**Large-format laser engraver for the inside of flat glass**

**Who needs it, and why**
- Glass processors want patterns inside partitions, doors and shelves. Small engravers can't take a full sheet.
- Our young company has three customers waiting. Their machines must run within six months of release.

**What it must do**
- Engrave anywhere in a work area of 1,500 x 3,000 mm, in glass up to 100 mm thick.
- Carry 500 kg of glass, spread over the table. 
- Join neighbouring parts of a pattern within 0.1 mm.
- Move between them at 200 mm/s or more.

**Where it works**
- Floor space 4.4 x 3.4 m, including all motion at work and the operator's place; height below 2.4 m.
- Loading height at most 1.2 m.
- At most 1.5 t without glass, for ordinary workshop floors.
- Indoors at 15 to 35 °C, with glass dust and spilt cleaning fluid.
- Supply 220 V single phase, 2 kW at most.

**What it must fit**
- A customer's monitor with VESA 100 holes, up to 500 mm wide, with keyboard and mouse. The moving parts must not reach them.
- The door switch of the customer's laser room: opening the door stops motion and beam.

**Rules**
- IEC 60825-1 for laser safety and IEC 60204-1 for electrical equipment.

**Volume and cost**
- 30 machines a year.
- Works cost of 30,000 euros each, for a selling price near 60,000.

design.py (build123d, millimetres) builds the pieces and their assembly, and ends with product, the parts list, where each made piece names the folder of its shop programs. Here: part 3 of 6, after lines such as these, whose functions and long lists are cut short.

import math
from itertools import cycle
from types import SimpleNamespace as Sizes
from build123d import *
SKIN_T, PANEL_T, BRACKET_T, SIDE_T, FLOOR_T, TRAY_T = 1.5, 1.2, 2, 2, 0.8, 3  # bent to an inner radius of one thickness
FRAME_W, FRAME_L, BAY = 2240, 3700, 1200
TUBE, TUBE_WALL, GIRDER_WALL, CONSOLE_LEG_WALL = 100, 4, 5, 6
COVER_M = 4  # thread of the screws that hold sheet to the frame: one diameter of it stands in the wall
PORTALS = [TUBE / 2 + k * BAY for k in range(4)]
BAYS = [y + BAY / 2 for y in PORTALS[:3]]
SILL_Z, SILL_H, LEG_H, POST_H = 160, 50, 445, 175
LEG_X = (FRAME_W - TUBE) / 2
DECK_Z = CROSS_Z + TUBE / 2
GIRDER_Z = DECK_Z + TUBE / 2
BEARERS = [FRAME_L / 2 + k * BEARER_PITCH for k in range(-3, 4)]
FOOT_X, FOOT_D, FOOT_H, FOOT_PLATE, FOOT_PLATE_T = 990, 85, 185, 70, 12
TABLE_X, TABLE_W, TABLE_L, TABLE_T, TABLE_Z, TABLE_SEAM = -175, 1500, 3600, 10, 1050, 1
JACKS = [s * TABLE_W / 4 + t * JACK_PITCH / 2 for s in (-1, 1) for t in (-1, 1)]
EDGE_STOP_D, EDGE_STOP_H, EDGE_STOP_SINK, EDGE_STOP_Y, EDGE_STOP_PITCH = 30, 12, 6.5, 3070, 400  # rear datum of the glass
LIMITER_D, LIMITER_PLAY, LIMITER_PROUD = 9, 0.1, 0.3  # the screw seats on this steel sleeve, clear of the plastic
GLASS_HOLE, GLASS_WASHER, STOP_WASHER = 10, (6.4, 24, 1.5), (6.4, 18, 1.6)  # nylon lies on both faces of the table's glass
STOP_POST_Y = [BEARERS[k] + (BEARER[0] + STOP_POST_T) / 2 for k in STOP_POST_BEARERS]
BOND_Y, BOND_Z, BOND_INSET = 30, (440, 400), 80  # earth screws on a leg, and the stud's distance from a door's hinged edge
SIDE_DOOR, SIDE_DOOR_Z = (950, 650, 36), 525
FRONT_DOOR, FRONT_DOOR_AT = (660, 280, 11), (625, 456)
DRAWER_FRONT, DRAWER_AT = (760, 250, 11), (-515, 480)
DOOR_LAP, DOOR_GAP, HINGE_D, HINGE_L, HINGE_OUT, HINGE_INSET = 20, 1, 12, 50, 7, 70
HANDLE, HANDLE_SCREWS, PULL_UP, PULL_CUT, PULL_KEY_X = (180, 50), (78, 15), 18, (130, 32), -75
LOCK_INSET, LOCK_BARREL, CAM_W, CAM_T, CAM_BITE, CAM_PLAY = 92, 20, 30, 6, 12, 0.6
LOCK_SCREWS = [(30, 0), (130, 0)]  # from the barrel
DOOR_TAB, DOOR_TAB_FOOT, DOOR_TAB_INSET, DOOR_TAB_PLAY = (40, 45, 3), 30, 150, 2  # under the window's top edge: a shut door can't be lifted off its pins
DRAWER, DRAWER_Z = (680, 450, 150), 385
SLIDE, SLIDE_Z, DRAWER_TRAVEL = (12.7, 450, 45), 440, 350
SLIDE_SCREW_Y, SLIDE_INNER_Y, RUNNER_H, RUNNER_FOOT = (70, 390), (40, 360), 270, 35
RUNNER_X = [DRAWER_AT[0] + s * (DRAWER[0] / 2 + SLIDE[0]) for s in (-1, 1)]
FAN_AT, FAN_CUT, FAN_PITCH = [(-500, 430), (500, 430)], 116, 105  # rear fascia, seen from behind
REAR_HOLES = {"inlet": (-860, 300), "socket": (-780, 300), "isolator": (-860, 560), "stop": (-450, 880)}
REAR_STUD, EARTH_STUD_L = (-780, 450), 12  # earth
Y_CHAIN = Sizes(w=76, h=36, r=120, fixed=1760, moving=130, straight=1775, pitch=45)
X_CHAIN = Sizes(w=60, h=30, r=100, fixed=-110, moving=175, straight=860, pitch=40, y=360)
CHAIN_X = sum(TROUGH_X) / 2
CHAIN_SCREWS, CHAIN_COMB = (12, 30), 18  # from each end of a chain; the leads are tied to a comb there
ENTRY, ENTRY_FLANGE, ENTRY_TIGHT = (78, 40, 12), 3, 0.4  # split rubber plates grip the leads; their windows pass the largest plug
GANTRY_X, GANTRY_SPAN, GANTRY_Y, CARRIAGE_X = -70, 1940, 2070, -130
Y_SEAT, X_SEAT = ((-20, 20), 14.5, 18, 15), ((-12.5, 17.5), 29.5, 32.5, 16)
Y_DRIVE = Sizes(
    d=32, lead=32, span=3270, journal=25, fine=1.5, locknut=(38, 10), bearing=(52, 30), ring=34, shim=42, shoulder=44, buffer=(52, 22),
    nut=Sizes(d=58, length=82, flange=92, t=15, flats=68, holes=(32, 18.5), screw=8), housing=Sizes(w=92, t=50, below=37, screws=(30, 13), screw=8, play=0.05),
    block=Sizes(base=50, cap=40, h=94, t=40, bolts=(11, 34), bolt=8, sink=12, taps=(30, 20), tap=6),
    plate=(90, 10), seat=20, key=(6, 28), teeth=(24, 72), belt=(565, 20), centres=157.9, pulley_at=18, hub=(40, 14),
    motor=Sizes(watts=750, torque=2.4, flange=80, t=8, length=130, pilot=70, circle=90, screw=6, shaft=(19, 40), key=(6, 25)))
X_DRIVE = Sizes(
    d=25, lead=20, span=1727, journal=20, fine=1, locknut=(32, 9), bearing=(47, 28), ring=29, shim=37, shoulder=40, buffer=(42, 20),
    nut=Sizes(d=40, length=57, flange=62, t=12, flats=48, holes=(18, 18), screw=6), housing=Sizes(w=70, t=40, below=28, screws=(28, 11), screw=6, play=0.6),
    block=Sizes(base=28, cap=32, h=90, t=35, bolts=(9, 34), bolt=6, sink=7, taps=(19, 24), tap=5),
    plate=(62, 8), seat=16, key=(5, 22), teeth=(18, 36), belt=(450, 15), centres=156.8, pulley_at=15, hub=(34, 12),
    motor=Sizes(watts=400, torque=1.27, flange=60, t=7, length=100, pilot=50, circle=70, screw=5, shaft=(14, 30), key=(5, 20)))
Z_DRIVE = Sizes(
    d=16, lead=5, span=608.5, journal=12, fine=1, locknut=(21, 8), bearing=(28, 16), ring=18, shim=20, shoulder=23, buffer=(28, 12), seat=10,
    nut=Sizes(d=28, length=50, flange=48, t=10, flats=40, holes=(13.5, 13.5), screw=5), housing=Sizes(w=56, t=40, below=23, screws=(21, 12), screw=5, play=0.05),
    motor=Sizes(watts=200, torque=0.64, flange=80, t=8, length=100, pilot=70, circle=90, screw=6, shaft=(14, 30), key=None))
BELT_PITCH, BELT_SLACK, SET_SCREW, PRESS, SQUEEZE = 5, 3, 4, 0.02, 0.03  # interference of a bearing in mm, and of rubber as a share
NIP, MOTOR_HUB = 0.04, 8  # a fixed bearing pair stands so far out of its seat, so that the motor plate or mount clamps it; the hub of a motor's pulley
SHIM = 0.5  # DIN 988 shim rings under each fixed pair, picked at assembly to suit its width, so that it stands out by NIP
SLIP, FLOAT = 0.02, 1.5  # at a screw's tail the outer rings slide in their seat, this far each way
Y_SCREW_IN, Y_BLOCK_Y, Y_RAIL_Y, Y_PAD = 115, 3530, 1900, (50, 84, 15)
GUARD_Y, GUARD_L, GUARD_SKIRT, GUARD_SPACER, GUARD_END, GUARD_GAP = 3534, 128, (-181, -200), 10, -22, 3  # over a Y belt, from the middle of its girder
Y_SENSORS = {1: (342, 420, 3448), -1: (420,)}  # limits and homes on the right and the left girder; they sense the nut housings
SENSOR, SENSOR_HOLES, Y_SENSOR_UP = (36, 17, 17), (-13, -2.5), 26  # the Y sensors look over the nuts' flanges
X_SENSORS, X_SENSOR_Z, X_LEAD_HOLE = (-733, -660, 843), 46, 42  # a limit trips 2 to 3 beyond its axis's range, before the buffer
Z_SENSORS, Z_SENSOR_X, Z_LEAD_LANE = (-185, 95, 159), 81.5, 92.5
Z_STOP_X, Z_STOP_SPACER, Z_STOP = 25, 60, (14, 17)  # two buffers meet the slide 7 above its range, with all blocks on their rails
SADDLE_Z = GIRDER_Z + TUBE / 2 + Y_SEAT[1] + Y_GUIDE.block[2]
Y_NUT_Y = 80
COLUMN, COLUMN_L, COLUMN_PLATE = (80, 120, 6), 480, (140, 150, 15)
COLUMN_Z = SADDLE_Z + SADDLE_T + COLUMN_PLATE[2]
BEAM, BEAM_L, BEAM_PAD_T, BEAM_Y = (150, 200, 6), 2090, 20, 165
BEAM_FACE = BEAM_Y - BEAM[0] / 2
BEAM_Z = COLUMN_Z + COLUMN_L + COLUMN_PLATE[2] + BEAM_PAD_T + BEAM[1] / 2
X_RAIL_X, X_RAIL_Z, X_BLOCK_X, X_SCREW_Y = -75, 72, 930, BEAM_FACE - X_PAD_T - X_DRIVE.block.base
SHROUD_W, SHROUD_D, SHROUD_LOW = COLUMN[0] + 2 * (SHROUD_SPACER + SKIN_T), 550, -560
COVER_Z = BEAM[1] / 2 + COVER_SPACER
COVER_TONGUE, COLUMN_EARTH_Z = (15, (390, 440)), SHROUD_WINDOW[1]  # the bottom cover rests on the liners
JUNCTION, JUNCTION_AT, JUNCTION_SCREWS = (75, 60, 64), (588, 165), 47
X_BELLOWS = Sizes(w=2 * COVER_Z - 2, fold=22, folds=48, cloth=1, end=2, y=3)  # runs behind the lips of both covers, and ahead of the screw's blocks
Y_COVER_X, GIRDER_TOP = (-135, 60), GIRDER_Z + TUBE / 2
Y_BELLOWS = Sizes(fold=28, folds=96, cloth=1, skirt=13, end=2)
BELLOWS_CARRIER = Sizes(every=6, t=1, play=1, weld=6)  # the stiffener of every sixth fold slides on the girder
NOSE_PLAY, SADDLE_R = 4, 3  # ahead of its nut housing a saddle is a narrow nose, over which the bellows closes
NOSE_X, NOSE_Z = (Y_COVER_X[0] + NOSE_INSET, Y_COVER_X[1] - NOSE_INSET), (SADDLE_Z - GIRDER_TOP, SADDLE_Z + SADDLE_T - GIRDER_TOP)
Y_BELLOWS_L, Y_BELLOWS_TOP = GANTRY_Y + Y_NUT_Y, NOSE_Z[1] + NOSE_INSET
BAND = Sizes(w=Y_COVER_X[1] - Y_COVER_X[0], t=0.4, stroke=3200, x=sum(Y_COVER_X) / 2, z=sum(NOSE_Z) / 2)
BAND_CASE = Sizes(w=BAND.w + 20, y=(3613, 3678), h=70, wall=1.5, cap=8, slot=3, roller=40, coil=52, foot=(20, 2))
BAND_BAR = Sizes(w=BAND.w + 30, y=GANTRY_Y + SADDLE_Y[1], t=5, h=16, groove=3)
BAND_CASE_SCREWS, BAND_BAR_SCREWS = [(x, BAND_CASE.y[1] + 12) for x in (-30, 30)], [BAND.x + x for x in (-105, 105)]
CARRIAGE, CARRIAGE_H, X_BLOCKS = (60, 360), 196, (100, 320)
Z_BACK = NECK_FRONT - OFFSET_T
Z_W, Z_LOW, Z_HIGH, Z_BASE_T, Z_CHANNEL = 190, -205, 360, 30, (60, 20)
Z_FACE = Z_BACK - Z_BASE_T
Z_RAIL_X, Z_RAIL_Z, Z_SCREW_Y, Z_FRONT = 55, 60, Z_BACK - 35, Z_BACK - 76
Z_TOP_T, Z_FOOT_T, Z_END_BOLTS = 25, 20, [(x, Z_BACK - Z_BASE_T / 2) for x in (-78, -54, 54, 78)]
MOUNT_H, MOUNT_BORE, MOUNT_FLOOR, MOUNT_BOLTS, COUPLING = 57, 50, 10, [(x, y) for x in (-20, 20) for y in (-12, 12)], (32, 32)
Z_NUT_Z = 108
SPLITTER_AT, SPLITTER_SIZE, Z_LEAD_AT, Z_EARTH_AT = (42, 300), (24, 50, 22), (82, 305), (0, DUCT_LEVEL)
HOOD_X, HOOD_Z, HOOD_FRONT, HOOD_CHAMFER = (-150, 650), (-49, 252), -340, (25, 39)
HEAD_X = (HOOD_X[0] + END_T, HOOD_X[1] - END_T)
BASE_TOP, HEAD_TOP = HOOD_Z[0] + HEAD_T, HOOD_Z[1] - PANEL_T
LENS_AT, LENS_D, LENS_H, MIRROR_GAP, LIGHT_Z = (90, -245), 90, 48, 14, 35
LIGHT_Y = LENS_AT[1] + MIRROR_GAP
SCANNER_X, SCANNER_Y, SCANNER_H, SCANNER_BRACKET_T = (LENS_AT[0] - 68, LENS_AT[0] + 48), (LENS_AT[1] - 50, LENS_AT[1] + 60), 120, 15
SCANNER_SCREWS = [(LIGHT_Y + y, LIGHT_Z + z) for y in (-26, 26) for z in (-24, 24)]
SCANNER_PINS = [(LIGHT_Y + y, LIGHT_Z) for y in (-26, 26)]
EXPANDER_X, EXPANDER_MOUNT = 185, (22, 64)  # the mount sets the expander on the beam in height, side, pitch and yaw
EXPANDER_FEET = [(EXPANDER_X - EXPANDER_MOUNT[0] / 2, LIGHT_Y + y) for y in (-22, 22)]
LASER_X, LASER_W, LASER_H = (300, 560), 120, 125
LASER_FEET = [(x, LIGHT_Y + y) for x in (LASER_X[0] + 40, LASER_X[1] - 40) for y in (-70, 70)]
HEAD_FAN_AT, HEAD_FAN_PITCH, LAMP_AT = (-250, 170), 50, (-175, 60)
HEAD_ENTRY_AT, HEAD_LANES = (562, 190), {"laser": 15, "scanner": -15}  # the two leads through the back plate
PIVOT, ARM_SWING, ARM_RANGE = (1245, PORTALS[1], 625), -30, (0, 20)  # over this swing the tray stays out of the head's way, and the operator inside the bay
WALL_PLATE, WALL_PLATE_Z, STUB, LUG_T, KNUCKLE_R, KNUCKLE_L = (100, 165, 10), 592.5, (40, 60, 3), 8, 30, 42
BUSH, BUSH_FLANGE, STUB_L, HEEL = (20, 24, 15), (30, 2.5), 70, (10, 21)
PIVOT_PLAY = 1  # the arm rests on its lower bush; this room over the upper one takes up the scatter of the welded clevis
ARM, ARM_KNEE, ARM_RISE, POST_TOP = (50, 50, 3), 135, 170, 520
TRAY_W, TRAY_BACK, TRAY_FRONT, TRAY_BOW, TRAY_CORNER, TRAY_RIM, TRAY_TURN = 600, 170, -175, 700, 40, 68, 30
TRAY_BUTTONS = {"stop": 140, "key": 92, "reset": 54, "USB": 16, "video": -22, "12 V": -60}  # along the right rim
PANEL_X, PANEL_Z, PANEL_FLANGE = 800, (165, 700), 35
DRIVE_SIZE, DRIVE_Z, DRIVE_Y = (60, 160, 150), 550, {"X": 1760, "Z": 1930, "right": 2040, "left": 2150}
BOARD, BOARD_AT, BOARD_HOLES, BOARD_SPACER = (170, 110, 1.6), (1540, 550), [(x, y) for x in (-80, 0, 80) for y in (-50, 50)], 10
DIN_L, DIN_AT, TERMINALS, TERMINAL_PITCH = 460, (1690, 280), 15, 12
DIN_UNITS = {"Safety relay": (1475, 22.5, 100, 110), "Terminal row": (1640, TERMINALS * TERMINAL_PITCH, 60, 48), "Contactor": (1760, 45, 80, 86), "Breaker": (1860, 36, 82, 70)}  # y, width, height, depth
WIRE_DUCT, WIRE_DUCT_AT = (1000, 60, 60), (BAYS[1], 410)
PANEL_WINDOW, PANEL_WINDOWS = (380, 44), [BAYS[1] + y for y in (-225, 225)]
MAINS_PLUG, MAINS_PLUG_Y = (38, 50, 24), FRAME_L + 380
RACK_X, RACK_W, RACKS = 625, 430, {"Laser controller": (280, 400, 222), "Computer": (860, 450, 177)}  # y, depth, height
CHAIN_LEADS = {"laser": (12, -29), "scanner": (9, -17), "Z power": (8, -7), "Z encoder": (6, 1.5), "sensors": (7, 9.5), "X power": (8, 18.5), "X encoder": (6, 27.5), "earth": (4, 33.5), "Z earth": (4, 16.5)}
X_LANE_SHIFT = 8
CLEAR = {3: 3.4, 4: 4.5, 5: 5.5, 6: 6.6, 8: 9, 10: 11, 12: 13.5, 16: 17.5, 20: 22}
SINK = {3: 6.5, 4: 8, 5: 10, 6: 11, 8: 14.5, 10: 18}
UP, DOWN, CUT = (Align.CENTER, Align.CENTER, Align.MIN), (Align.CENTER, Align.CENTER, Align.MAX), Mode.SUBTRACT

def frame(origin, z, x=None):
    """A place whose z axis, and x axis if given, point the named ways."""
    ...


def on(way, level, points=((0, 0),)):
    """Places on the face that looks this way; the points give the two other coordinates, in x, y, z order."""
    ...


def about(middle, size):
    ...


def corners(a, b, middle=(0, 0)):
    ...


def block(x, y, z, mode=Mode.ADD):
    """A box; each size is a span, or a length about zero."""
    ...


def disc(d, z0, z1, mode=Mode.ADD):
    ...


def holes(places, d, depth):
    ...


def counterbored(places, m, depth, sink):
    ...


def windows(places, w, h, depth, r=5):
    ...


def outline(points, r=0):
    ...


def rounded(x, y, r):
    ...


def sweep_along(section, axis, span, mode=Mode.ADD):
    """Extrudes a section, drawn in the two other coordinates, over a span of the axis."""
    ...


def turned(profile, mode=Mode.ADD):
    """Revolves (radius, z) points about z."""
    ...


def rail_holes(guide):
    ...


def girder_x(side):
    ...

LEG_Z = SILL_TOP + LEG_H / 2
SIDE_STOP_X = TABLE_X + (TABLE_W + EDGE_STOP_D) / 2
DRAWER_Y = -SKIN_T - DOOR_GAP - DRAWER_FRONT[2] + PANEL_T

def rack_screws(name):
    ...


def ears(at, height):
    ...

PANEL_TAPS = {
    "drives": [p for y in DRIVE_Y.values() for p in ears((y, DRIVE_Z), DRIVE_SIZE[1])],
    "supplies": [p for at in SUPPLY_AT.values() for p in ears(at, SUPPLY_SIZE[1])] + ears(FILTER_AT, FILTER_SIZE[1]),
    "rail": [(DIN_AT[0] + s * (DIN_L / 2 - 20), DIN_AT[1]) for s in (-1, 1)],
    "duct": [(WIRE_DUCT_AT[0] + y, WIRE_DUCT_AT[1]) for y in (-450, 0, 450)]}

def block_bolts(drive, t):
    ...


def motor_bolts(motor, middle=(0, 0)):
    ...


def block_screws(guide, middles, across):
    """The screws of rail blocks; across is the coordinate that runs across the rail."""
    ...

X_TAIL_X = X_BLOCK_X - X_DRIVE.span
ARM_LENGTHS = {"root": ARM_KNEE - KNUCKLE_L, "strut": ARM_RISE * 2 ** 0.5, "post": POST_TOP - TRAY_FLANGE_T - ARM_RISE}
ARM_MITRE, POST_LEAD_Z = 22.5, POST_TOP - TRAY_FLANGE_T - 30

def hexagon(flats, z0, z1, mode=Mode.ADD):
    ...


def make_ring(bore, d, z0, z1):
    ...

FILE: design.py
# ======== Bought guides and drives
def rail_section(guide, play):
    w, h, waist = guide.w / 2 + play, guide.h + play, 0.14 * guide.w
    right = [(w, 0), (w, 0.25 * h), (w - waist, 0.4 * h), (w - waist, 0.55 * h), (w, 0.7 * h), (w, h - 2), (w - 2, h)]
    return outline(right + [(-x, z) for x, z in right[::-1]])


def make_rail(guide):
    with BuildPart() as rail:
        sweep_along(rail_section(guide, 0), "Y", about(0, guide.length))
        places = on("+Z", guide.h, [(0, y) for y in rail_holes(guide)])
        holes(places, CLEAR[guide.screw], guide.h)
        holes(places, SINK[guide.screw] - 0.4, guide.sink)
    return rail.part


def rail_block_taps(guide):
    return on("+Z", guide.block[2], block_screws(guide, [(0, 0)], 0))


def make_rail_block(guide):
    w, length, h = guide.block
    with BuildPart() as runner:
        block(w, 0.7 * length, (guide.under, h))
        block(w - 2, length, (guide.under + 0.5, h - 1))  # end caps with wipers
        sweep_along(rail_section(guide, 0.04), "Y", about(0, length), CUT)
        holes(rail_block_taps(guide), guide.tap, guide.tap_depth + 1)
    return runner.part


def key_bar(key, shaft, z, mode=Mode.ADD):
    """A parallel key, DIN 6885 A, on the +x side of a shaft, with its middle at z."""
    w, length = key
    with BuildSketch() as shape:
        with Locations((0, z)):
            SlotOverall(length, w, rotation=90)
    sweep_along(shape.sketch, "X", (shaft / 2 - 0.6 * w, shaft / 2 + 0.4 * w), mode)


def make_key(key, shaft):
    with BuildPart() as bar:
        key_bar(key, shaft, 0)
    return bar.part


def pulley_width(drive):
    return drive.belt[1] + 4


def screw_key_z(drive):
    return drive.pulley_at + (pulley_width(drive) + drive.hub[1]) / 2 + 2


def motor_key_z(drive):
    return drive.pulley_at - MOTOR_HUB + drive.motor.key[1] / 2 + 1


def make_ball_screw(drive, tail=None):
    """Ends machined by its maker; the ball track is not drawn."""
    r, j, w = drive.d / 2, drive.journal / 2, drive.bearing[1]
    if drive is Z_DRIVE:
        step, tip = drive.locknut[1] + 2, drive.locknut[1] + 17
    else:
        step, tip = drive.pulley_at, drive.pulley_at + pulley_width(drive) + drive.hub[1]
    near = [(0, tip), (drive.seat / 2 - 0.5, tip), (drive.seat / 2, tip - 0.5), (drive.seat / 2, step), (j, step), (j, -w), (r, -w)]
    if tail:
        z, collar = tail.w - drive.span, min(r, tail.ring / 2 - 0.5)
        far = [(r, z + 3), (collar - 0.2, z + 3), (collar - 0.2, z), (tail.bore / 2, z), (tail.bore / 2, 0.5 - drive.span), (tail.bore / 2 - 0.5, -drive.span), (0, -drive.span)]
    else:
        far = [(r, w - drive.span), (j, w - drive.span), (j, -drive.span - 13), (j - 1, -drive.span - 14), (0, -drive.span - 14)]
    with BuildPart() as screw:
        turned(near + far)
        if drive is not Z_DRIVE:
            key_bar(drive.key, drive.seat, screw_key_z(drive), CUT)
    return screw.part


def make_ball_nut(drive):
    nut = drive.nut
    with BuildPart() as ball_nut:
        disc(nut.flange, 0, nut.t)
        block(nut.flange, nut.flats, (0, nut.t), Mode.INTERSECT)
        disc(nut.d, nut.t - nut.length, 0)
        disc(drive.d + 0.1, nut.t - nut.length, nut.t, CUT)
        holes(on("+Z", nut.t, corners(*nut.holes)), CLEAR[nut.screw], nut.t)
    return ball_nut.part


def make_inner_rings(drive):
    return make_ring(drive.journal, drive.ring, -drive.bearing[1], 0)


def make_outer_rings(drive):
    return make_ring(drive.ring + 0.1, drive.bearing[0], -drive.bearing[1], 0)


def make_shims(drive):
    """The pack is drawn as one ring"""
    d, w = drive.bearing
    return make_ring(drive.shim, d - 0.1, -w - SHIM, -w)


def make_locknut(drive):
    d, h = drive.locknut
    with BuildPart() as nut:
        disc(d, 1, h)
        disc(drive.ring - 1, 0, 1)
        disc(drive.journal, 0, h, CUT)
        with PolarLocations(d / 2, 4):
            Box(3, 4, 2 * h, mode=CUT)
    return nut.part


def make_buffer(drive):
    return make_ring((1 - SQUEEZE) * drive.d, drive.buffer[0], -drive.buffer[1], 0)


def make_z_stop():
    d, h = Z_STOP
    with BuildPart() as buffer:
        turned([(0, -7), (2.5, -7), (2.5, 0), (d / 2, 0), (d / 2 - 1, h), (0, h)])
    return buffer.part


def pulley_r(teeth):
    return teeth * BELT_PITCH / 2 / math.pi - 0.57


def pulley_screw(drive, large):
    """The top of the set screw that stands on the key."""
    shaft, key = (drive.seat, drive.key) if large else (drive.motor.shaft[0], drive.motor.key)
    z = pulley_width(drive) + 5 if large else -MOTOR_HUB / 2
    return frame((shaft / 2 + 0.4 * key[0] + SET_SCREW, 0, z), "+X")


def make_pulley(drive, large):
    """HTD 5M, with the set screw in a hub beside the belt; the small one has two flanges."""
    teeth, w = drive.teeth[large], pulley_width(drive)
    shaft, key = (drive.seat, drive.key) if large else (drive.motor.shaft[0], drive.motor.key)
    r = pulley_r(teeth)
    with BuildPart() as pulley:
        with BuildSketch():
            Circle(r)
            with PolarLocations(r - 0.6, teeth):
                Circle(1.55, mode=CUT)
        extrude(amount=w)
        if large:
            disc(drive.hub[0], w, w + drive.hub[1])
        else:
            disc(2 * r, -MOTOR_HUB, 0)
            for z in (0, w - 1.5):
                disc(2 * r + 6, z, z + 1.5)
        disc(shaft, -w, 3 * w, CUT)
        block((0, shaft / 2 + 0.4 * key[0] + 0.2), key[0], (-w, 3 * w), CUT)
        holes([pulley_screw(drive, large) * Pos(0, 0, 20)], SET_SCREW, 20 + SET_SCREW)
    return pulley.part


def make_belt(drive):
    """Its teeth are not drawn."""
    small, large = (pulley_r(n) for n in drive.teeth)
    lean = math.asin((large - small) / drive.centres)
    with BuildPart() as belt:
        with BuildSketch():
            for back, mode in ((1.6, Mode.ADD), (0, CUT)):
                a, b = (Vector((r + back) * math.cos(lean), y + (r + back) * math.sin(lean)) for r, y in ((large, 0), (small, drive.centres)))
                with BuildLine():
                    Line(a, b)
                    ThreePointArc(b, (0, drive.centres + small + back), (-b.X, b.Y))
                    Line((-b.X, b.Y), (-a.X, a.Y))
                    ThreePointArc((-a.X, a.Y), (0, -large - back), a)
                make_face(mode=mode)
        extrude(amount=drive.belt[1])
    return belt.part


def motor_plugs(motor):
    """Where the power lead and the encoder lead leave the case."""
    return [(0, motor.flange / 2 + 14, -motor.length + z) for z in (50, 14)]


def make_motor_case(motor):
    """Flange, stator, bearing shields and encoder cap; the flange's face is z = 0."""
    w, shaft = motor.flange, motor.shaft[0]
    with BuildPart() as case:
        sweep_along(rounded(w, w, 4), "Z", (-motor.length + 26, 0))
        sweep_along(rounded(w - 6, w - 6, w / 4), "Z", (-motor.length, -motor.length + 26))
        with Locations(corners(w / 2, w / 2)):
            block(0.38 * w, 0.38 * w, (-motor.length, -motor.t), CUT)
        disc(motor.pilot, 0, 3)
        holes(on("+Z", 0, motor_bolts(motor)), CLEAR[motor.screw], motor.t)
        for _, y, z in motor_plugs(motor):
            block(18, (w / 2 - 4, y), about(z, 16))
        disc(shaft + 0.06, -motor.length + 6, 3, CUT)
        disc(w / 2 + 1, -motor.length + 36, -16, CUT)
        disc(w / 2 + 1, -motor.length + 6, -motor.length + 22, CUT)
    return case.part


def make_motor_rotor(drive):
    """Shaft, magnets and the encoder's disc."""
    motor = drive.motor
    with BuildPart() as rotor:
        disc(motor.shaft[0], -motor.length + 10, motor.shaft[1])
        disc(motor.flange / 2, -motor.length + 36.1, -16.1)
        disc(motor.flange / 2 - 4, -motor.length + 12, -motor.length + 14)
        if motor.key:
            key_bar(motor.key, motor.shaft[0], motor_key_z(drive), CUT)
    return rotor.part


def make_coupling():
    d, length = COUPLING
    with BuildPart() as coupling:
        disc(d, 0, 13)
        disc(d - 4, 13, length - 13)
        disc(d, length - 13, length)
        disc(Z_DRIVE.seat, 0, length, CUT)
        disc(Z_DRIVE.motor.shaft[0], length - 17, length, CUT)
        for z in (0, length - 13):
            block((0, d), 1, (z, z + 13), CUT)
    return coupling.part


def make_sensor():
    length, w, h = SENSOR
    with BuildPart() as sensor:
        block(length, w, (0, h))
        counterbored(on("+Z", h, [(x, 0) for x in SENSOR_HOLES]), 3, h, 3)
        holes(on("+Z", h, [(10, 0)]), 10, 0.3)
    return sensor.part


def bellows_frame():
    """Stands on the girder, astride the rail seat and its welds; the saddle's nose and its rail block pass through the window."""
    (x0, x1), (under, over) = ((a - NOSE_PLAY, b + NOSE_PLAY) for a, b in (NOSE_X, NOSE_Z))
    (inner, outer), guide, weld = Y_COVER_X, Y_SEAT[0][1] + BELLOWS_CARRIER.play, BELLOWS_CARRIER.weld
    foot = [(guide + weld, 0), (guide, weld), (guide, Y_SEAT[1]), (x1, Y_SEAT[1])]
    window = [*((-x, z) for x, z in foot), (-x1, under), (x0, under), (x0, over), (x1, over), *foot[::-1]]
    return outline([(inner, 0), *window, (outer, 0), (outer, Y_BELLOWS_TOP), (inner, Y_BELLOWS_TOP)])


def make_y_bellows():
    """Pleated cloth with skirts, between two stiff end frames. Each fold has a PVC stiffener; only those that carry are drawn"""
    b, c, (first, last) = Y_BELLOWS, BELLOWS_CARRIER, about(0, Y_BELLOWS_L - 2 * Y_BELLOWS.end)
    pitch, t = (last - first) / b.folds, b.cloth
    with BuildPart() as bellows:
        ribs = []
        for k in range(2 * b.folds + 1):
            depth = b.fold * (k % 2)
            x0, x1, z = Y_COVER_X[0] + depth, Y_COVER_X[1] - depth, Y_BELLOWS_TOP - depth
            section = [(x1, b.skirt), (x1, z), (x0, z), (x0, b.skirt), (x0 + t, b.skirt), (x0 + t, z - t), (x1 - t, z - t), (x1 - t, b.skirt)]
            ribs.append(Plane.XZ.offset(-first - k * pitch / 2) * outline(section))
        loft(ribs, ruled=True)
        for span in ((first - b.end, first), (last, last + b.end)):
            sweep_along(bellows_frame(), "Y", span)
        carriers = [Plane.XZ.offset(-first - k * pitch) * bellows_frame().face() for k in range(c.every, b.folds, c.every)]
        extrude(carriers, amount=c.t / 2, both=True)
    return bellows.part

def make_band_case():
    """Sheet case round the spring roller, whose inside is not drawn. Its foot has holes for either girder; x = 0 is the middle of the band."""
    c, (y0, y1), (foot, t) = BAND_CASE, BAND_CASE.y, BAND_CASE.foot
    with BuildPart() as case:
        block(c.w, c.y, (0, c.h))
        block(c.w - 2 * c.cap, (y0 + c.wall, y1 - c.wall), (c.wall, c.h - c.wall), CUT)
        block(c.w - 2 * c.cap, (y0, y0 + c.wall), about(BAND.z, c.slot), CUT)
        with Locations(band_roller()):
            disc(c.roller, *about(0, c.w))
        block(c.w, (y1, y1 + foot), (0, t))
        holes(on("+Z", t, [(x - side * BAND.x, y) for side in (-1, 1) for x, y in BAND_CASE_SCREWS]), CLEAR[COVER_M], t)
    return case.part


def band_roller():
    return frame((0, sum(BAND_CASE.y) / 2, BAND.z + (BAND.t - BAND_CASE.coil) / 2), "+X")


def make_band():
    """Coated cloth, which the roller's spring keeps taut; what is wound up is drawn as one ring"""
    with BuildPart() as band:
        block(BAND.w, (BAND_BAR.y + BAND_BAR.t - BAND_BAR.groove, sum(BAND_CASE.y) / 2), about(BAND.z, BAND.t))
        with Locations(band_roller()):
            disc(BAND_CASE.coil, *about(0, BAND.w))
            disc(BAND_CASE.roller, *about(0, BAND.w), CUT)
    return band.part


def make_band_bar():
    """Crimped onto the band's end; its screws stand beside the band."""
    b = BAND_BAR
    with BuildPart() as bar:
        block(b.w, (b.y, b.y + b.t), about(BAND.z, b.h))
        block(BAND.w, (b.y + b.t - b.groove, b.y + b.t), about(BAND.z, BAND.t), CUT)
        holes(on("+Y", b.y + b.t, [(x - BAND.x, BAND.z) for x in BAND_BAR_SCREWS]), CLEAR[COVER_M], b.t)
    return bar.part


def make_x_bellows(length):
    """Flat pleated cloth between two end frames; shut, the folds are as deep as the frames."""
    b = X_BELLOWS
    half = (length - 2 * b.end) / (2 * b.folds)
    depth = math.sqrt(b.fold ** 2 - half ** 2) - b.cloth
    pleats = [(b.end + k * half, depth * (k % 2)) for k in range(2 * b.folds + 1)]
    with BuildPart() as bellows:
        sweep_along(outline(pleats + [(x, y + b.cloth) for x, y in pleats[::-1]]), "Z", about(0, b.w))
        for x in (0, length - b.end):
            block((x, x + b.end), (0, b.fold), b.w)
    return bellows.part


def chain_loop(chain, end):
    """Where the bend's middle stands when the moving end is at x = end."""
    return (end - chain.straight) / 2


def chain_taps(chain, end):
    return on("-Z", 0, [(-x, 0) for x in CHAIN_SCREWS]) + on("+Z", 2 * chain.r + chain.h, [(end - x, 0) for x in CHAIN_SCREWS])


def tie_comb(chain, x, z):
    teeth = chain.w // 12
    with Locations([(x, 12 * (k - (teeth - 1) / 2)) for k in range(teeth)]):
        block((0, CHAIN_COMB), 4, z)
        block((CHAIN_COMB - 4, CHAIN_COMB), 8, z)


def make_chain(chain, end):
    """Pinned links whose crossbars snap open, so that leads are laid in with their plugs on. Its fixed end is x = 0; the links are drawn as one piece"""
    loop, top, t = chain_loop(chain, end), 2 * chain.r + chain.h, 1.5
    links = [frame((x, 0, z), way) for z, way, stop in ((0, "-Z", 0), (top, "+Z", end)) for x in range(round(loop + chain.pitch / 2), round(stop - 55), chain.pitch)]
    turns = round(math.pi * chain.r / chain.pitch)
    links += [Pos(loop, 0, top / 2) * Rot(0, -180 * (k + 0.5) / turns, 0) * Pos(0, 0, top / 2) for k in range(turns)]
    with BuildPart() as carrier:
        for wall, mode in ((0, Mode.ADD), (t, CUT)):
            with BuildSketch(mode=Mode.PRIVATE) as band:
                with BuildLine():
                    for z in (wall, chain.h - wall):
                        Line((0, z), (loop, z))
                        ThreePointArc((loop, z), (loop - top / 2 + z, top / 2), (loop, top - z))
                        Line((loop, top - z), (end, top - z))
                    Line((0, wall), (0, chain.h - wall))
                    Line((end, top - wall), (end, top - chain.h + wall))
                make_face()
            sweep_along(band.sketch, "Y", about(0, chain.w - 2 * wall), mode)
        with Locations(links):
            block(chain.pitch / 2, chain.w - 8, (-chain.h - 2, 1), CUT)
            for z in ((-chain.h / 2 + 6, 1), (-chain.h - 2, -chain.h / 2 - 6)):  # two links meet only at their pivots
                block(3, chain.w + 2, z, CUT)
            holes(on("+Y", chain.w / 2, [(0, -chain.h / 2)]), 6, chain.w)
        block((-42, 0), chain.w, (0, 6))
        tie_comb(chain, 0, (0, 3))
        block((end - 42, end), chain.w, (top - 6, top), CUT)
        holes(on("+Y", chain.w / 2, [(end - 21, top - chain.h / 2)]), 8.2, chain.w)
        holes(chain_taps(chain, end)[:2], 5, 6)
    return carrier.part


def make_chain_end(chain, end):
    """Its two studs snap into the last link."""
    top = 2 * chain.r + chain.h
    with BuildPart() as bracket:
        block((end - 42, end), chain.w + 4, (top - chain.h + 6, top))
        block((end - 42, end), chain.w, (top - chain.h, top - 6), CUT)
        for way, y in (("+Y", -chain.w / 2), ("-Y", chain.w / 2)):
            with Locations(on(way, y, [(end - 21, top - chain.h / 2)])):
                disc(8, 0, 0.6)
        holes(chain_taps(chain, end)[2:], 5, 6)
        tie_comb(chain, end, (top - 3, top))
    return bracket.part


# ======== Bought fittings
def make_foot():
    r = FOOT_D / 2
    with BuildPart() as foot:
        turned([(0, 0), (r, 0), (r, 10), (r - 6, 17), (16, 26), (10, 26), (10, FOOT_H), (0, FOOT_H)])
        hexagon(24, 26, 40)
    return foot.part


def make_hinge_half(pin):
    """Weld-on lift-off hinge; its rib looks along +x."""
    z = (-HINGE_L, 0) if pin else (0, HINGE_L)
    with BuildPart() as half:
        disc(HINGE_D, *z)
        block((0, HINGE_OUT), 8, z)
        disc(6, 0, 18) if pin else disc(6.1, 0, 20, CUT)
    return half.part


LOCK_T = 9


def make_lock_body():
    length, w = HANDLE
    with BuildPart() as body:
        extrude(rounded((-w / 2, length - w / 2), w, 6), amount=LOCK_T)
        disc(LOCK_BARREL, -8, 0)
        disc(12.1, -8, LOCK_T, CUT)
        disc(18.2, 4, LOCK_T, CUT)
        windows(on("+Z", LOCK_T, [(80, 0)]), 84, 30, 4)
        holes(on("-Z", 0, LOCK_SCREWS), 4, LOCK_T - 1)
    return body.part


def cam_z(door):
    return -(door[2] + DOOR_GAP + (SIDE_T if door == SIDE_DOOR else SKIN_T) + CAM_PLAY)


def make_lock_spindle(door):
    z = cam_z(door)
    with BuildPart() as spindle:
        disc(18, 4, LOCK_T)
        disc(12, z, 4)
        block(8, 8, (z - CAM_T + 0.2, z))
        block(2, 9, (5, LOCK_T), CUT)
        holes(on("-Z", z - CAM_T + 0.2), 5, 12)
    return spindle.part


def pull_taps():
    return on("-Z", 0, [(s * HANDLE_SCREWS[0], HANDLE_SCREWS[1]) for s in (-1, 1)])


def make_pull():
    with BuildPart() as pull:
        extrude(rounded(*HANDLE, 6), amount=8)
        extrude(rounded(PULL_CUT[0] - 1, PULL_CUT[1] - 1, 3), amount=-18)
        windows(on("+Z", 8), PULL_CUT[0] - 5, PULL_CUT[1] - 5, 24, r=2)
        holes(pull_taps(), 4, 7)
        with Locations((PULL_KEY_X, 0)):  # the lock's barrel and keyway; its bolt is not drawn
            disc(16, 8, 9)
            block(2, 9, (4, 9), CUT)
    return pull.part


SLIDE_Y = 10
OUTER_TAPS = on("-X", 0, [(y - SLIDE_Y, 0) for y in SLIDE_SCREW_Y])
INNER_TAPS = on("+X", SLIDE[0], [(y - SLIDE_Y, 0) for y in SLIDE_INNER_Y])


def make_outer_slide():
    w, length, h = SLIDE
    with BuildPart() as outer:
        block((0, w - 1), (0, length), h)
        block((3, w - 2.5), (0, length), h - 3, CUT)
        block((3, w), (0, length), h - 9, CUT)
        holes(OUTER_TAPS, 4, 3)
    return outer.part


def make_inner_slide():
    w, length, h = SLIDE
    with BuildPart() as inner:
        block((3.1, w - 2.6), (0, length), h - 3.2)
        block((3.1, w), (0, length), h - 11)
        block((3.1, 6), (0, length), h - 14, CUT)
        holes(INNER_TAPS, 4, w - 6)
    return inner.part


def make_bush():
    bore, d, length = BUSH
    with BuildPart() as bush:
        disc(d + 2 * PRESS, -length, 0)
        disc(BUSH_FLANGE[0], 0, BUSH_FLANGE[1])
        disc(bore, -length, BUSH_FLANGE[1], CUT)
    return bush.part


def make_grommet(size):
    hole, bore, length = size
    with BuildPart() as grommet:
        disc((1 + SQUEEZE) * hole, -length, 0)
        disc(hole + 4, 0, 1.5)
        disc(bore, -length, 1.5, CUT)
    return grommet.part


def make_entry(lanes):
    """Opens along its slit to take the leads, and grips them once it is pressed into its window."""
    w, h, depth = ENTRY
    with BuildPart() as entry:
        extrude(rounded(w + ENTRY_TIGHT, h + ENTRY_TIGHT, 5), amount=-depth)
        extrude(rounded(w + 2 * ENTRY_FLANGE, h + 2 * ENTRY_FLANGE, 8), amount=ENTRY_FLANGE)
        for name, x in lanes.items():
            holes(on("+Z", ENTRY_FLANGE, [(x, 0)]), CHAIN_LEADS[name][0], depth + ENTRY_FLANGE)
        block((min(lanes.values()), w), 0.2, (-depth, ENTRY_FLANGE), CUT)
    return entry.part


Y_LANES = {name: lane for name, (_, lane) in CHAIN_LEADS.items() if name != "Z earth"}
X_LANES = {name: lane + X_LANE_SHIFT for name, (_, lane) in CHAIN_LEADS.items() if name not in ("X power", "X encoder", "earth")}


# ======== Bought electrics
def fan_taps(pitch):
    return on("-Z", 0, corners(pitch / 2, pitch / 2))


def make_fan(size, depth, pitch):
    with BuildPart() as fan:
        extrude(rounded(size, size, 4), amount=depth)
        disc(size - 5, 0, depth, CUT)
        disc(0.4 * size, 0, depth - 2)
        block(size - 2, 3, (0, 3))
        block(3, size - 2, (0, 3))
        with Locations((0, 0, 0.6 * depth)), PolarLocations(0.31 * size, 7):
            Box(0.28 * size, 0.2 * size, 1.2, rotation=(35, 0, 0))
        holes(fan_taps(pitch), 4, 12)
    return fan.part


def make_fan_filter():
    with BuildPart() as grille:
        extrude(rounded(130, 130, 6), amount=10)
        windows(on("+Z", 10, [(0, 11 * k) for k in range(-4, 5)]), 90, 7, 10, r=2)
        holes(on("+Z", 10, corners(FAN_PITCH / 2, FAN_PITCH / 2)), CLEAR[4], 10)
    return grille.part


BUTTON_BACK = 40


def make_button(kind):
    """A fitting for a 22 mm hole, with its contacts behind the panel."""
    head = {"stop": [(15, 0), (15, 12), (11, 12), (11, 18), (20, 18), (20, 26), (13, 32), (0, 33)], "lamp": [(15, 0), (15, 5), (13, 9), (8, 11), (0, 12)], "reset": [(15, 0), (15, 10), (11, 10), (11, 13), (0, 13)],
            "gland": [(15, 0), (15, 6), (12, 6), (13, 22), (9, 26), (0, 26)]}.get(kind, [(15, 0), (15, 10), (13, 12), (0, 12)])
    with BuildPart() as button:
        turned([(0, -BUTTON_BACK), (10, -BUTTON_BACK), (10, -18), (11, -18), (11, 0), *head])
        if kind == "gland":
            disc(11, -BUTTON_BACK, 26, CUT)
        elif kind == "socket":
            disc(16, 4, 12, CUT)
        elif kind in ("key", "isolator"):
            block(*((2, 20) if kind == "key" else (10, 44)), (12, 32))
    return button.part


def make_mains_plug():
    """Lies flat, with its cord at y = 0."""
    w, length, h = MAINS_PLUG
    with BuildPart() as plug:
        sweep_along(outline([(-7, 0), (7, 0), (w / 2, length / 2), (w / 2, length), (-w / 2, length), (-w / 2, length / 2)], 3), "Z", (0, h))
        for x, z in ((-9, 7), (9, 7), (0, 17)):
            block(about(x, 1.8), (length, length + 20), about(z, 8))
    return plug.part


def eared_case(size):
    w, h, depth = size
    block(w, h, (0, depth))
    block(min(w, 40), h + 32, (0, 2))
    holes(on("+Z", 2, ears((0, 0), h)), CLEAR[4], 2)


DRIVE_PLUGS = {"mains": (-18, 55), "motor": (-6, 18), "control": (6, -20), "encoder": (18, -56)}
PLUG_H = 14


def make_servo_drive():
    w, h, depth = DRIVE_SIZE
    with BuildPart() as drive:
        eared_case(DRIVE_SIZE)
        with Locations([(w / 2, 0, z) for z in range(14, 100, 10)]):
            Box(24, h, 6, mode=CUT)
        with Locations(list(DRIVE_PLUGS.values())):
            block(14, 28, (depth, depth + PLUG_H))
        windows(on("+Z", depth, [(10, 64)]), 30, 14, 1, r=1)
    return drive.part


def make_supply(size):
    w, h, depth = size
    with BuildPart() as supply:
        eared_case(size)
        block(w - 10, 14, (depth, depth + PLUG_H))
        with Locations([(x, s * h / 4) for x in range(-20, 21, 10) for s in (-1, 1)]):
            block(4, h / 4, (depth - 1, depth), CUT)
    return supply.part


def make_din_rail():
    with BuildPart() as rail:
        block(DIN_L, 27, (0, 7.5))
        block(DIN_L, 35, (6.5, 7.5))
        block(DIN_L, 25, (1, 7.5), CUT)
        holes(on("+Z", 1, [(y - DIN_AT[0], 0) for y, _ in PANEL_TAPS["rail"]]), CLEAR[4], 1)
    return rail.part


def make_din_unit(name):
    """Its two claws hook 0.6 behind the rail's lips."""
    _, w, h, depth = DIN_UNITS[name]
    with BuildPart() as unit:
        block(w, h, (7.5, depth))
        block(w, 38, (5, 7.5))
        block(w, 35, (6.5, 7.5), CUT)
        block(w, 33.8, (5, 6.5), CUT)
        with Locations([(0, s * h / 2, depth) for s in (-1, 1)]):
            Box(w, h / 3, depth / 3, mode=CUT)
        if name == "Terminal row":
            with Locations((0, 0, depth)), GridLocations(TERMINAL_PITCH, 0, TERMINALS - 1, 1):
                Box(0.6, h, 4, mode=CUT)
    return unit.part


def make_wire_duct():
    length, w, h = WIRE_DUCT
    with BuildPart() as duct:
        block(length, w, (0, h))
        block(length, w - 4, (2, h), CUT)
        with Locations([(x, 0, h) for x in range(-480, 481, 40)]):
            Box(10, w, 2 * h - 24, mode=CUT)
        windows(on("+Z", 2, [(y - WIRE_DUCT_AT[0], 0) for y in PANEL_WINDOWS]), *PANEL_WINDOW, 2)
        holes(on("+Z", 2, [(y - WIRE_DUCT_AT[0], 0) for y, _ in PANEL_TAPS["duct"]]), CLEAR[4], 2)
    return duct.part


def make_rack(name):
    """A 19 inch case on two feet strips, with its sockets at the back."""
    y, depth, h = RACKS[name]
    with BuildPart() as rack:
        block(RACK_W, depth, (0, h))
        block(RACK_W + 50, depth - 40, (0, 2))
        holes(on("+Z", 2, [(a - RACK_X, b - y) for a, b in rack_screws(name)]), CLEAR[5], 2)
        windows(on("-Y", -depth / 2, [(-110, h - 45)]), 130, 45, 2)
        windows(on("-Y", -depth / 2, [(20 + 14 * k, h / 2) for k in range(12)]), 6, h - 60, 2, r=2)
        block(RACK_W - 80, (depth / 2, depth / 2 + PLUG_H), (h - 55, h - 25))
    return rack.part


def make_junction_box():
    w, depth, h = JUNCTION
    with BuildPart() as box:
        extrude(rounded(w, depth, 5), amount=h)
        block(2 * JUNCTION_SCREWS + 14, 20, (0, 3))
        block(w - 6, depth - 6, (3, 35), CUT)
        block(w - 6, depth - 6, (45, h - 3), CUT)
        disc(44, 0, 3, CUT)
        holes(on("+Z", 3, [(s * JUNCTION_SCREWS, 0) for s in (-1, 1)]), CLEAR[4], 3)
    return box.part


def make_splitter():
    with BuildPart() as splitter:
        eared_case(SPLITTER_SIZE)
    return splitter.part


# ======== Bought optics; the laser, expander mount and scan head are drawn where they stand in the head
LASER_PLUG = (HEAD_ENTRY_AT[0] + HEAD_LANES["laser"], LIGHT_Y, LIGHT_Z + 35)


def make_laser():
    """Pump diodes, crystal, Q-switch and doubler are sealed inside."""
    top = BASE_TOP + LASER_H
    with BuildPart() as laser:
        block(LASER_X, about(LIGHT_Y, LASER_W + 40), (BASE_TOP, BASE_TOP + 8))
        block(LASER_X, about(LIGHT_Y, LASER_W), (BASE_TOP, top))
        holes(on("+Z", BASE_TOP + 8, LASER_FEET), CLEAR[6], 8)
        with Locations([(LASER_X[1] - 130, LIGHT_Y + s * LASER_W / 2, BASE_TOP + 24 + 10 * k) for s in (-1, 1) for k in range(9)]):
            Box(200, 20, 6, mode=CUT)
        holes(on("+Z", top, [(LASER_X[1] - x, LIGHT_Y) for x in (80, 180)]), 76, 4)
        with Locations(on("-X", LASER_X[0], [(LIGHT_Y, LIGHT_Z)])):
            disc(30, 0, 25)
            disc(8, 5, 25, CUT)
        with Locations(on("+X", LASER_X[1], [(LIGHT_Y, LIGHT_Z)])):
            disc(34, 0, 30)
        with Locations(LASER_PLUG):  # the plug's angled outlet
            disc(20, -35, 0)
    return laser.part


EXPANDER = on("+X", EXPANDER_X, [(LIGHT_Y, LIGHT_Z)])[0]
EXPANDER_TAPS = on("-Z", BASE_TOP, EXPANDER_FEET)


def make_expander_mount():
    """Two of its locked fine screws shift the cell, and two tilt it; its inside is not drawn"""
    t, w = EXPANDER_MOUNT
    with BuildPart() as mount:
        block((EXPANDER_X - t, EXPANDER_X), about(LIGHT_Y, w), (BASE_TOP, LIGHT_Z + w / 2))
        holes([EXPANDER], 22, t)  # M22 x 0.75
        holes(EXPANDER_TAPS, 5, 12)
        with Locations(on("+Z", LIGHT_Z + w / 2, [(EXPANDER_X - t / 2, LIGHT_Y)]), on("-Y", LIGHT_Y - w / 2, [(EXPANDER_X - t / 2, LIGHT_Z)]),
                       on("+X", EXPANDER_X, [(LIGHT_Y + s * 24, LIGHT_Z - s * 24) for s in (-1, 1)])):
            disc(5, 0, 6)
            disc(11, 6, 14)
    return mount.part


def make_beam_expander():
    with BuildPart() as expander:
        turned([(6, -10), (11, -10), (11, 0), (18, 0), (18, 40), (16, 42), (16, 62), (13, 64), (13, 85), (3, 85), (3, 60), (6, 20)])
    return expander.part


LENS_TOP = HOOD_Z[0] + LENS_H
GALVO_D, GALVO_L, GALVO_REACH = 22, 38, 20
GALVOS = [frame((LENS_AT[0], LIGHT_Y, LIGHT_Z + GALVO_REACH), "-Z"), frame((LENS_AT[0] - GALVO_REACH, LENS_AT[1], LIGHT_Z), "+X")]
SCANNER_PLUG = (LENS_AT[0], LENS_AT[1], LENS_TOP + SCANNER_H + PLUG_H)
SCANNER_TAPS = on("+X", SCANNER_X[1], SCANNER_SCREWS)


def make_scan_head():
    (x0, x1), (y0, y1), z0, z1 = SCANNER_X, SCANNER_Y, LENS_TOP, LENS_TOP + SCANNER_H
    with BuildPart() as head:
        block(SCANNER_X, SCANNER_Y, (z0, z1))
        block((x0 + 3, x1 - 12), (y0 + 3, y1 - 3), (z0 + 9, z1 - 3), CUT)
        block((x0 + 12, x1), about(LIGHT_Y, 34), about(LIGHT_Z + GALVO_REACH + 10, 14))
        block((x0 + 12, x0 + 26), about(LENS_AT[1], 34), (z0, LIGHT_Z + GALVO_REACH + 10))
        for place in GALVOS:
            holes([place], GALVO_D, GALVO_L)
        holes(on("-Z", z0, [LENS_AT]), 85, 9)  # M85 x 1
        holes(on("+X", x1, [(LIGHT_Y, LIGHT_Z)]), 10, 12)
        holes(SCANNER_TAPS, 5, 11)
        holes(on("+X", x1, SCANNER_PINS), 4, 8)
        block(about(LENS_AT[0], 54), about(LENS_AT[1], 16), (z1, z1 + PLUG_H))
    return head.part


def make_galvo():
    with BuildPart() as galvo:
        disc(GALVO_D, -GALVO_L, 0)
        disc(4.04, -GALVO_L + 3, 0, CUT)
        disc(7, -GALVO_L + 8, -6, CUT)
    return galvo.part


def make_galvo_mirror():
    """Magnet, shaft and mirror."""
    with BuildPart() as rotor:
        disc(4, -GALVO_L + 4, GALVO_REACH - 9)
        disc(6.5, -GALVO_L + 8.05, -6.05)
        sweep_along(outline([(-3, -10), (3, -10), (7, -5), (7, 5), (3, 10), (-3, 10), (-7, 5), (-7, -5)]).moved(Pos(0, GALVO_REACH)), "Y", (-0.75, 0.75))
    return rotor.part


def make_galvo_board():
    with BuildPart() as board:
        block(80, 56, (4, 5.6))
        with Locations(corners(36, 24)):
            disc(5, 0, 4)
        with Locations([(-20, 10), (8, 10), (-8, -14), (22, -12)]):
            block(14, 12, (5.6, 9))
    return board.part


def make_lens_barrel():
    r = LENS_D / 2
    with BuildPart() as barrel:
        turned([(38, 0), (r - 1, 0), (r, 1), (r, LENS_H), (42.5, LENS_H), (42.5, LENS_H + 8), (38, LENS_H + 8)])
    return barrel.part


def make_lens_glass():
    """The elements and the window, drawn as one."""
    with BuildPart() as glass:
        with BuildSketch(Plane.XZ):
            with BuildLine():
                Polyline((0, LENS_H - 8), (0, 3), (38, 3), (38, LENS_H))
                ThreePointArc((38, LENS_H), (19, LENS_H - 6), (0, LENS_H - 8))
            make_face()
        revolve(axis=Axis.Z)
    return glass.part


# ======== Places
SIDES = (1, -1)
GANTRY = Pos(0, GANTRY_Y, BEAM_Z)
BEAM_AT = Pos(GANTRY_X, 0, 0) * GANTRY
UPRIGHTS = {s: Pos(girder_x(s), 0, 0) * GANTRY for s in SIDES}
SADDLES = {s: Pos(girder_x(s), GANTRY_Y, SADDLE_Z) for s in SIDES}
COLUMNS = [Pos(girder_x(s), GANTRY_Y + BEAM_Y, COLUMN_Z) for s in SIDES]
CAR = Pos(CARRIAGE_X, 0, 0) * GANTRY
REAR = Pos(0, FRAME_L, 0) * Rot(0, 0, 180)
HANDS = ("right", "left")
DOOR_NAMES = ["front door"] + [f"{hand} door {k + 1}" for hand in HANDS for k in range(len(BAYS))]
OUTWARD = {1: "+X", -1: "-X"}

Y_SCREW_X = {s: girder_x(s) - s * Y_SCREW_IN for s in SIDES}
Y_AXES = [frame((Y_SCREW_X[s], Y_BLOCK_Y, GIRDER_Z), "+Y") for s in SIDES]
Y_REAR = [frame((Y_SCREW_X[s], Y_BLOCK_Y, GIRDER_Z), "+Y", OUTWARD[s]) for s in SIDES]
Y_FRONT = [frame((Y_SCREW_X[s], Y_BLOCK_Y - Y_DRIVE.span, GIRDER_Z), "-Y", OUTWARD[s]) for s in SIDES]
Y_TAILS = [place * Pos(0, 0, FLOAT) for place in Y_FRONT]
Y_NUTS = [frame((Y_SCREW_X[s], GANTRY_Y + Y_NUT_Y, GIRDER_Z), "-Y") for s in SIDES]
Y_MOTORS = [axis * Pos(0, Y_DRIVE.centres, 0) for axis in Y_AXES]
GUARDS = [Pos(girder_x(s), GUARD_Y, GIRDER_Z) * Rot(0, 0, 90 - 90 * s) for s in SIDES]
Y_SEATS = [Pos(girder_x(s), Y_RAIL_Y, GIRDER_Z + TUBE / 2) for s in SIDES]
Y_RAILS = [place * Pos(0, 0, Y_SEAT[1]) for place in Y_SEATS]
Y_SENSOR_AT = [frame((girder_x(s) - s * TUBE / 2, y, GIRDER_Z + Y_SENSOR_UP), OUTWARD[-s], "+Z") for s in SIDES for y in Y_SENSORS[s]]
Y_BELLOWS_AT = [Pos(girder_x(s), Y_BELLOWS_L / 2, GIRDER_TOP) * Rot(0, 0, 90 - 90 * s) for s in SIDES]
BANDS = [Pos(girder_x(s) + s * BAND.x, 0, GIRDER_TOP) for s in SIDES]
BAND_SCREWS = on("+Z", GIRDER_TOP + BAND_CASE.foot[1], [(girder_x(s) + x, y) for s in SIDES for x, y in BAND_CASE_SCREWS])
BAND_SCREWS += on("+Y", BAND_BAR.y + BAND_BAR.t, [(girder_x(s) + s * x, GIRDER_TOP + BAND.z) for s in SIDES for x in BAND_BAR_SCREWS])
Y_CHAIN_AT, Y_CHAIN_END = frame((CHAIN_X, Y_CHAIN.fixed, DECK_Z + PANEL_T), "+Z", "+Y"), GANTRY_Y + Y_CHAIN.moving - Y_CHAIN.fixed

X_AXIS, X_FIXED = (GANTRY * frame((X_BLOCK_X, X_SCREW_Y, 0), "+X", way) for way in ("-Y", "+Y"))
X_FREE = GANTRY * frame((X_TAIL_X, X_SCREW_Y, 0), "-X", "+Y")
X_NUT = CAR * frame((CARRIAGE[1], X_SCREW_Y, 0), "+X", "+Z")
X_MOTOR = X_AXIS * Pos(0, X_DRIVE.centres, 0)
X_SEATS = [GANTRY * frame((X_RAIL_X, BEAM_FACE, s * X_RAIL_Z), "-Y", "+Z") for s in SIDES]
X_RAILS = [place * Pos(0, 0, X_SEAT[1]) for place in X_SEATS]
X_SENSOR_AT = [GANTRY * frame((x, BEAM_FACE, X_SENSOR_Z), "-Y", OUTWARD[1 if x > 0 else -1]) for x in X_SENSORS]
X_CHAIN_AT, X_CHAIN_END = GANTRY * Pos(X_CHAIN.fixed, X_CHAIN.y, -COVER_Z), CARRIAGE_X + X_CHAIN.moving - X_CHAIN.fixed
COLUMN_EARTH = UPRIGHTS[1] * on("+Y", BEAM_Y + COLUMN[1] / 2, [(0, COLUMN_EARTH_Z)])[0]
SHROUD_IN = SHROUD_W / 2 - SKIN_T

Z_TOP, Z_FOOT = CAR * Pos(0, 0, Z_HIGH + Z_TOP_T), CAR * Pos(0, 0, Z_LOW - Z_FOOT_T) * Rot(0, 180, 0)
Z_AXIS, Z_FREE = (place * Pos(0, Z_SCREW_Y, 0) for place in (Z_TOP, Z_FOOT))
Z_NUT = CAR * frame((0, Z_SCREW_Y, Z_NUT_Z), "-Z")
Z_MOTOR = Z_AXIS * frame((0, 0, MOUNT_H), "-Z", "+Y")
Z_RAILS = [CAR * frame((s * Z_RAIL_X, Z_FACE, Z_RAIL_Z), "-Y") for s in SIDES]
Z_SENSOR_AT = [CAR * frame((Z_SENSOR_X, Z_FACE, z), "-Y", "-Z") for z in Z_SENSORS]
SPLITTER = CAR * on("+Y", Z_BACK, [SPLITTER_AT])[0]
Z_EARTH = CAR * on("+Y", Z_BACK, [Z_EARTH_AT])[0]

TABLES = [Pos(TABLE_X + s * TABLE_W / 4, FRAME_L / 2, TABLE_Z - TABLE_T) for s in SIDES]
JACK_AT = [(TABLE_X + x, y) for y in BEARERS for x in JACKS]
EDGE_STOPS = [(TABLE_X + s * TABLE_W / 4 + t * EDGE_STOP_PITCH / 2, EDGE_STOP_Y) for s in SIDES for t in SIDES]
STOP_PLACES = on("+Z", TABLE_Z + GLASS_WASHER[2], EDGE_STOPS) + on("+Z", TABLE_Z, [(SIDE_STOP_X, y) for y in STOP_POST_Y])
LIMITER_L, UNDER_GLASS = EDGE_STOP_H - EDGE_STOP_SINK + LIMITER_PROUD, TABLE_Z - TABLE_T - GLASS_WASHER[2]
FEET = [(s * FOOT_X, y) for y in PORTALS for s in SIDES]
TROUGHS = [Pos(CHAIN_X, y, DECK_Z) for y in BAYS]
DECKS = [Pos(0, y, DECK_Z) for y in BAYS]
FLOORS = [Pos(0, y, SILL_Z - FLOOR_T) for y in BAYS]
SKINS = {s: [Pos(s * FRAME_W / 2, y, 0) * Rot(0, 0, 90 - 90 * s) for y in BAYS] for s in SIDES}
LEGS = {(k, s): Pos(s * LEG_X, y, LEG_Z) * Rot(0, 0, 90 - 90 * s) for k, y in enumerate(PORTALS) for s in SIDES}
CONSOLE_LEG = (1, 1)
DOOR_X = FRAME_W / 2 + SIDE_T + DOOR_GAP
DOORS = [(FRONT_DOOR, frame((FRONT_DOOR_AT[0], -SKIN_T - DOOR_GAP, FRONT_DOOR_AT[1]), "-Y"))]
DOORS += [(SIDE_DOOR, frame((s * DOOR_X, y, SIDE_DOOR_Z), OUTWARD[s], "-Y")) for s in SIDES for y in BAYS]
LOCKS = [place * Pos(LOCK_INSET - size[0] / 2, 0, size[2]) for size, place in DOORS]
CAMS = [lock * Pos(0, 0, cam_z(size) - CAM_T) for lock, (size, _) in zip(LOCKS, DOORS)]
# An earth stud is flush with the outside of its sheet. The screws on the legs follow the doors' order; the last is the frame's own.
EARTH_STUDS = [place * frame((size[0] / 2 - BOND_INSET, 0, size[2]), "-Z") for size, place in DOORS] + [REAR * on("+Y", -SKIN_T, [REAR_STUD])[0]]
BONDS = [frame((s * (LEG_X - TUBE / 2), PORTALS[k] + BOND_Y, BOND_Z[row]), OUTWARD[-s]) for k, s, row in [(0, 1, 1), *((k, s, 0) for s in SIDES for k in range(len(BAYS))), (2, 1, 1)]]
DRAWER_BOX, DRAWER_FACE = Pos(DRAWER_AT[0], DRAWER_Y, DRAWER_Z), frame((DRAWER_AT[0], -SKIN_T - DOOR_GAP, DRAWER_AT[1]), "-Y")
PULL = DRAWER_FACE * Pos(0, PULL_UP, DRAWER_FRONT[2])
SLIDES = [Pos(x, SLIDE_Y, SLIDE_Z) * Rot(0, 180 * k, 0) for k, x in enumerate(RUNNER_X)]
FITTINGS = {name: REAR * on("-Y", -SKIN_T, [at])[0] for name, at in REAR_HOLES.items()}
LAMP = CAR * on("+X", HOOD_X[1], [LAMP_AT])[0]
HEAD_FAN = CAR * on("-X", HEAD_X[1], [HEAD_FAN_AT])[0]

BRACKET = Pos(PIVOT)

SWING = BRACKET * Pos(0, 0, -PIVOT_PLAY / 2) * Rot(0, 0, ARM_SWING)
ARM_LEAD_HOLES = on("-Y", -ARM[0] / 2, [(KNUCKLE_L + ARM_LENGTHS["root"] / 2, 0)]) + on("+X", ARM_KNEE + ARM_RISE + ARM[1] / 2, [(0, POST_LEAD_Z)])
TRAY = SWING * Pos(ARM_KNEE + ARM_RISE, 0, POST_TOP) * Rot(0, 0, TRAY_TURN)
TRAY_FITTINGS = {name: TRAY * on("+X", TRAY_W / 2, [(y, -TRAY_RIM / 2)])[0] for name, y in TRAY_BUTTONS.items()}
BOARD_PLACE = on("+X", PANEL_X + BOARD_SPACER, [BOARD_AT])[0]


def each(outer, inner):
    """Every inner place, in every outer one."""
    outer, inner = ([p] if isinstance(p, Location) else list(p) for p in (outer, inner))
    return [a * b for a in outer for b in inner]


def up(z):
    return Pos(0, 0, z)


def turned_over(z):
    return Pos(0, 0, z) * Rot(180, 0, 0)


def panel(points, out=0):
    return on("+X", PANEL_X + out, points)


def hinge_places(rib):
    """Upright places on each door's hinge line, with x toward the cabinet ("skin") or toward the door."""
    places = []
    for (w, h, _), door in DOORS:
        plane = Plane(door)
        for s in SIDES:
            at = plane.from_local_coords((w / 2 + HINGE_OUT, s * (h / 2 - HINGE_INSET), HINGE_OUT - DOOR_GAP))
            places.append(Plane(at, -(plane.z_dir if rib == "skin" else plane.x_dir), (0, 0, 1)).location)
    return places


def tab_places():
    """On the inside of each door's face, with z downward from the tab's top."""
    places = []
    for (w, h, depth), door in DOORS:
        plane = Plane(door)
        at = plane.from_local_coords((w / 2 - DOOR_TAB_INSET, 0, depth - PANEL_T)) + Vector(0, 0, h / 2 - DOOR_LAP - DOOR_TAB_PLAY)
        places.append(Plane(at, plane.z_dir.cross(Vector(0, 0, 1)), (0, 0, -1)).location)
    return places


def rail_screws(rails, guide):
    return each(rails, on("+Z", guide.h - guide.sink, [(0, y) for y in rail_holes(guide)]))


def bearing_bolts(blocks, drive):
    return each(blocks, on("-X", drive.block.sink - drive.block.cap, block_bolts(drive, drive.block.t)))


def sensor_screws(sensors):
    return each(sensors, on("+Z", SENSOR[2] - 3, [(x, 0) for x in SENSOR_HOLES]))


PLACES = {}


def put(name, piece, *places):
    """The copies of one piece. Their places are kept for the product's lists."""
    PLACES[name] = [p for item in places for p in ([item] if isinstance(item, Location) else item)]
    return [place * piece for place in PLACES[name]]
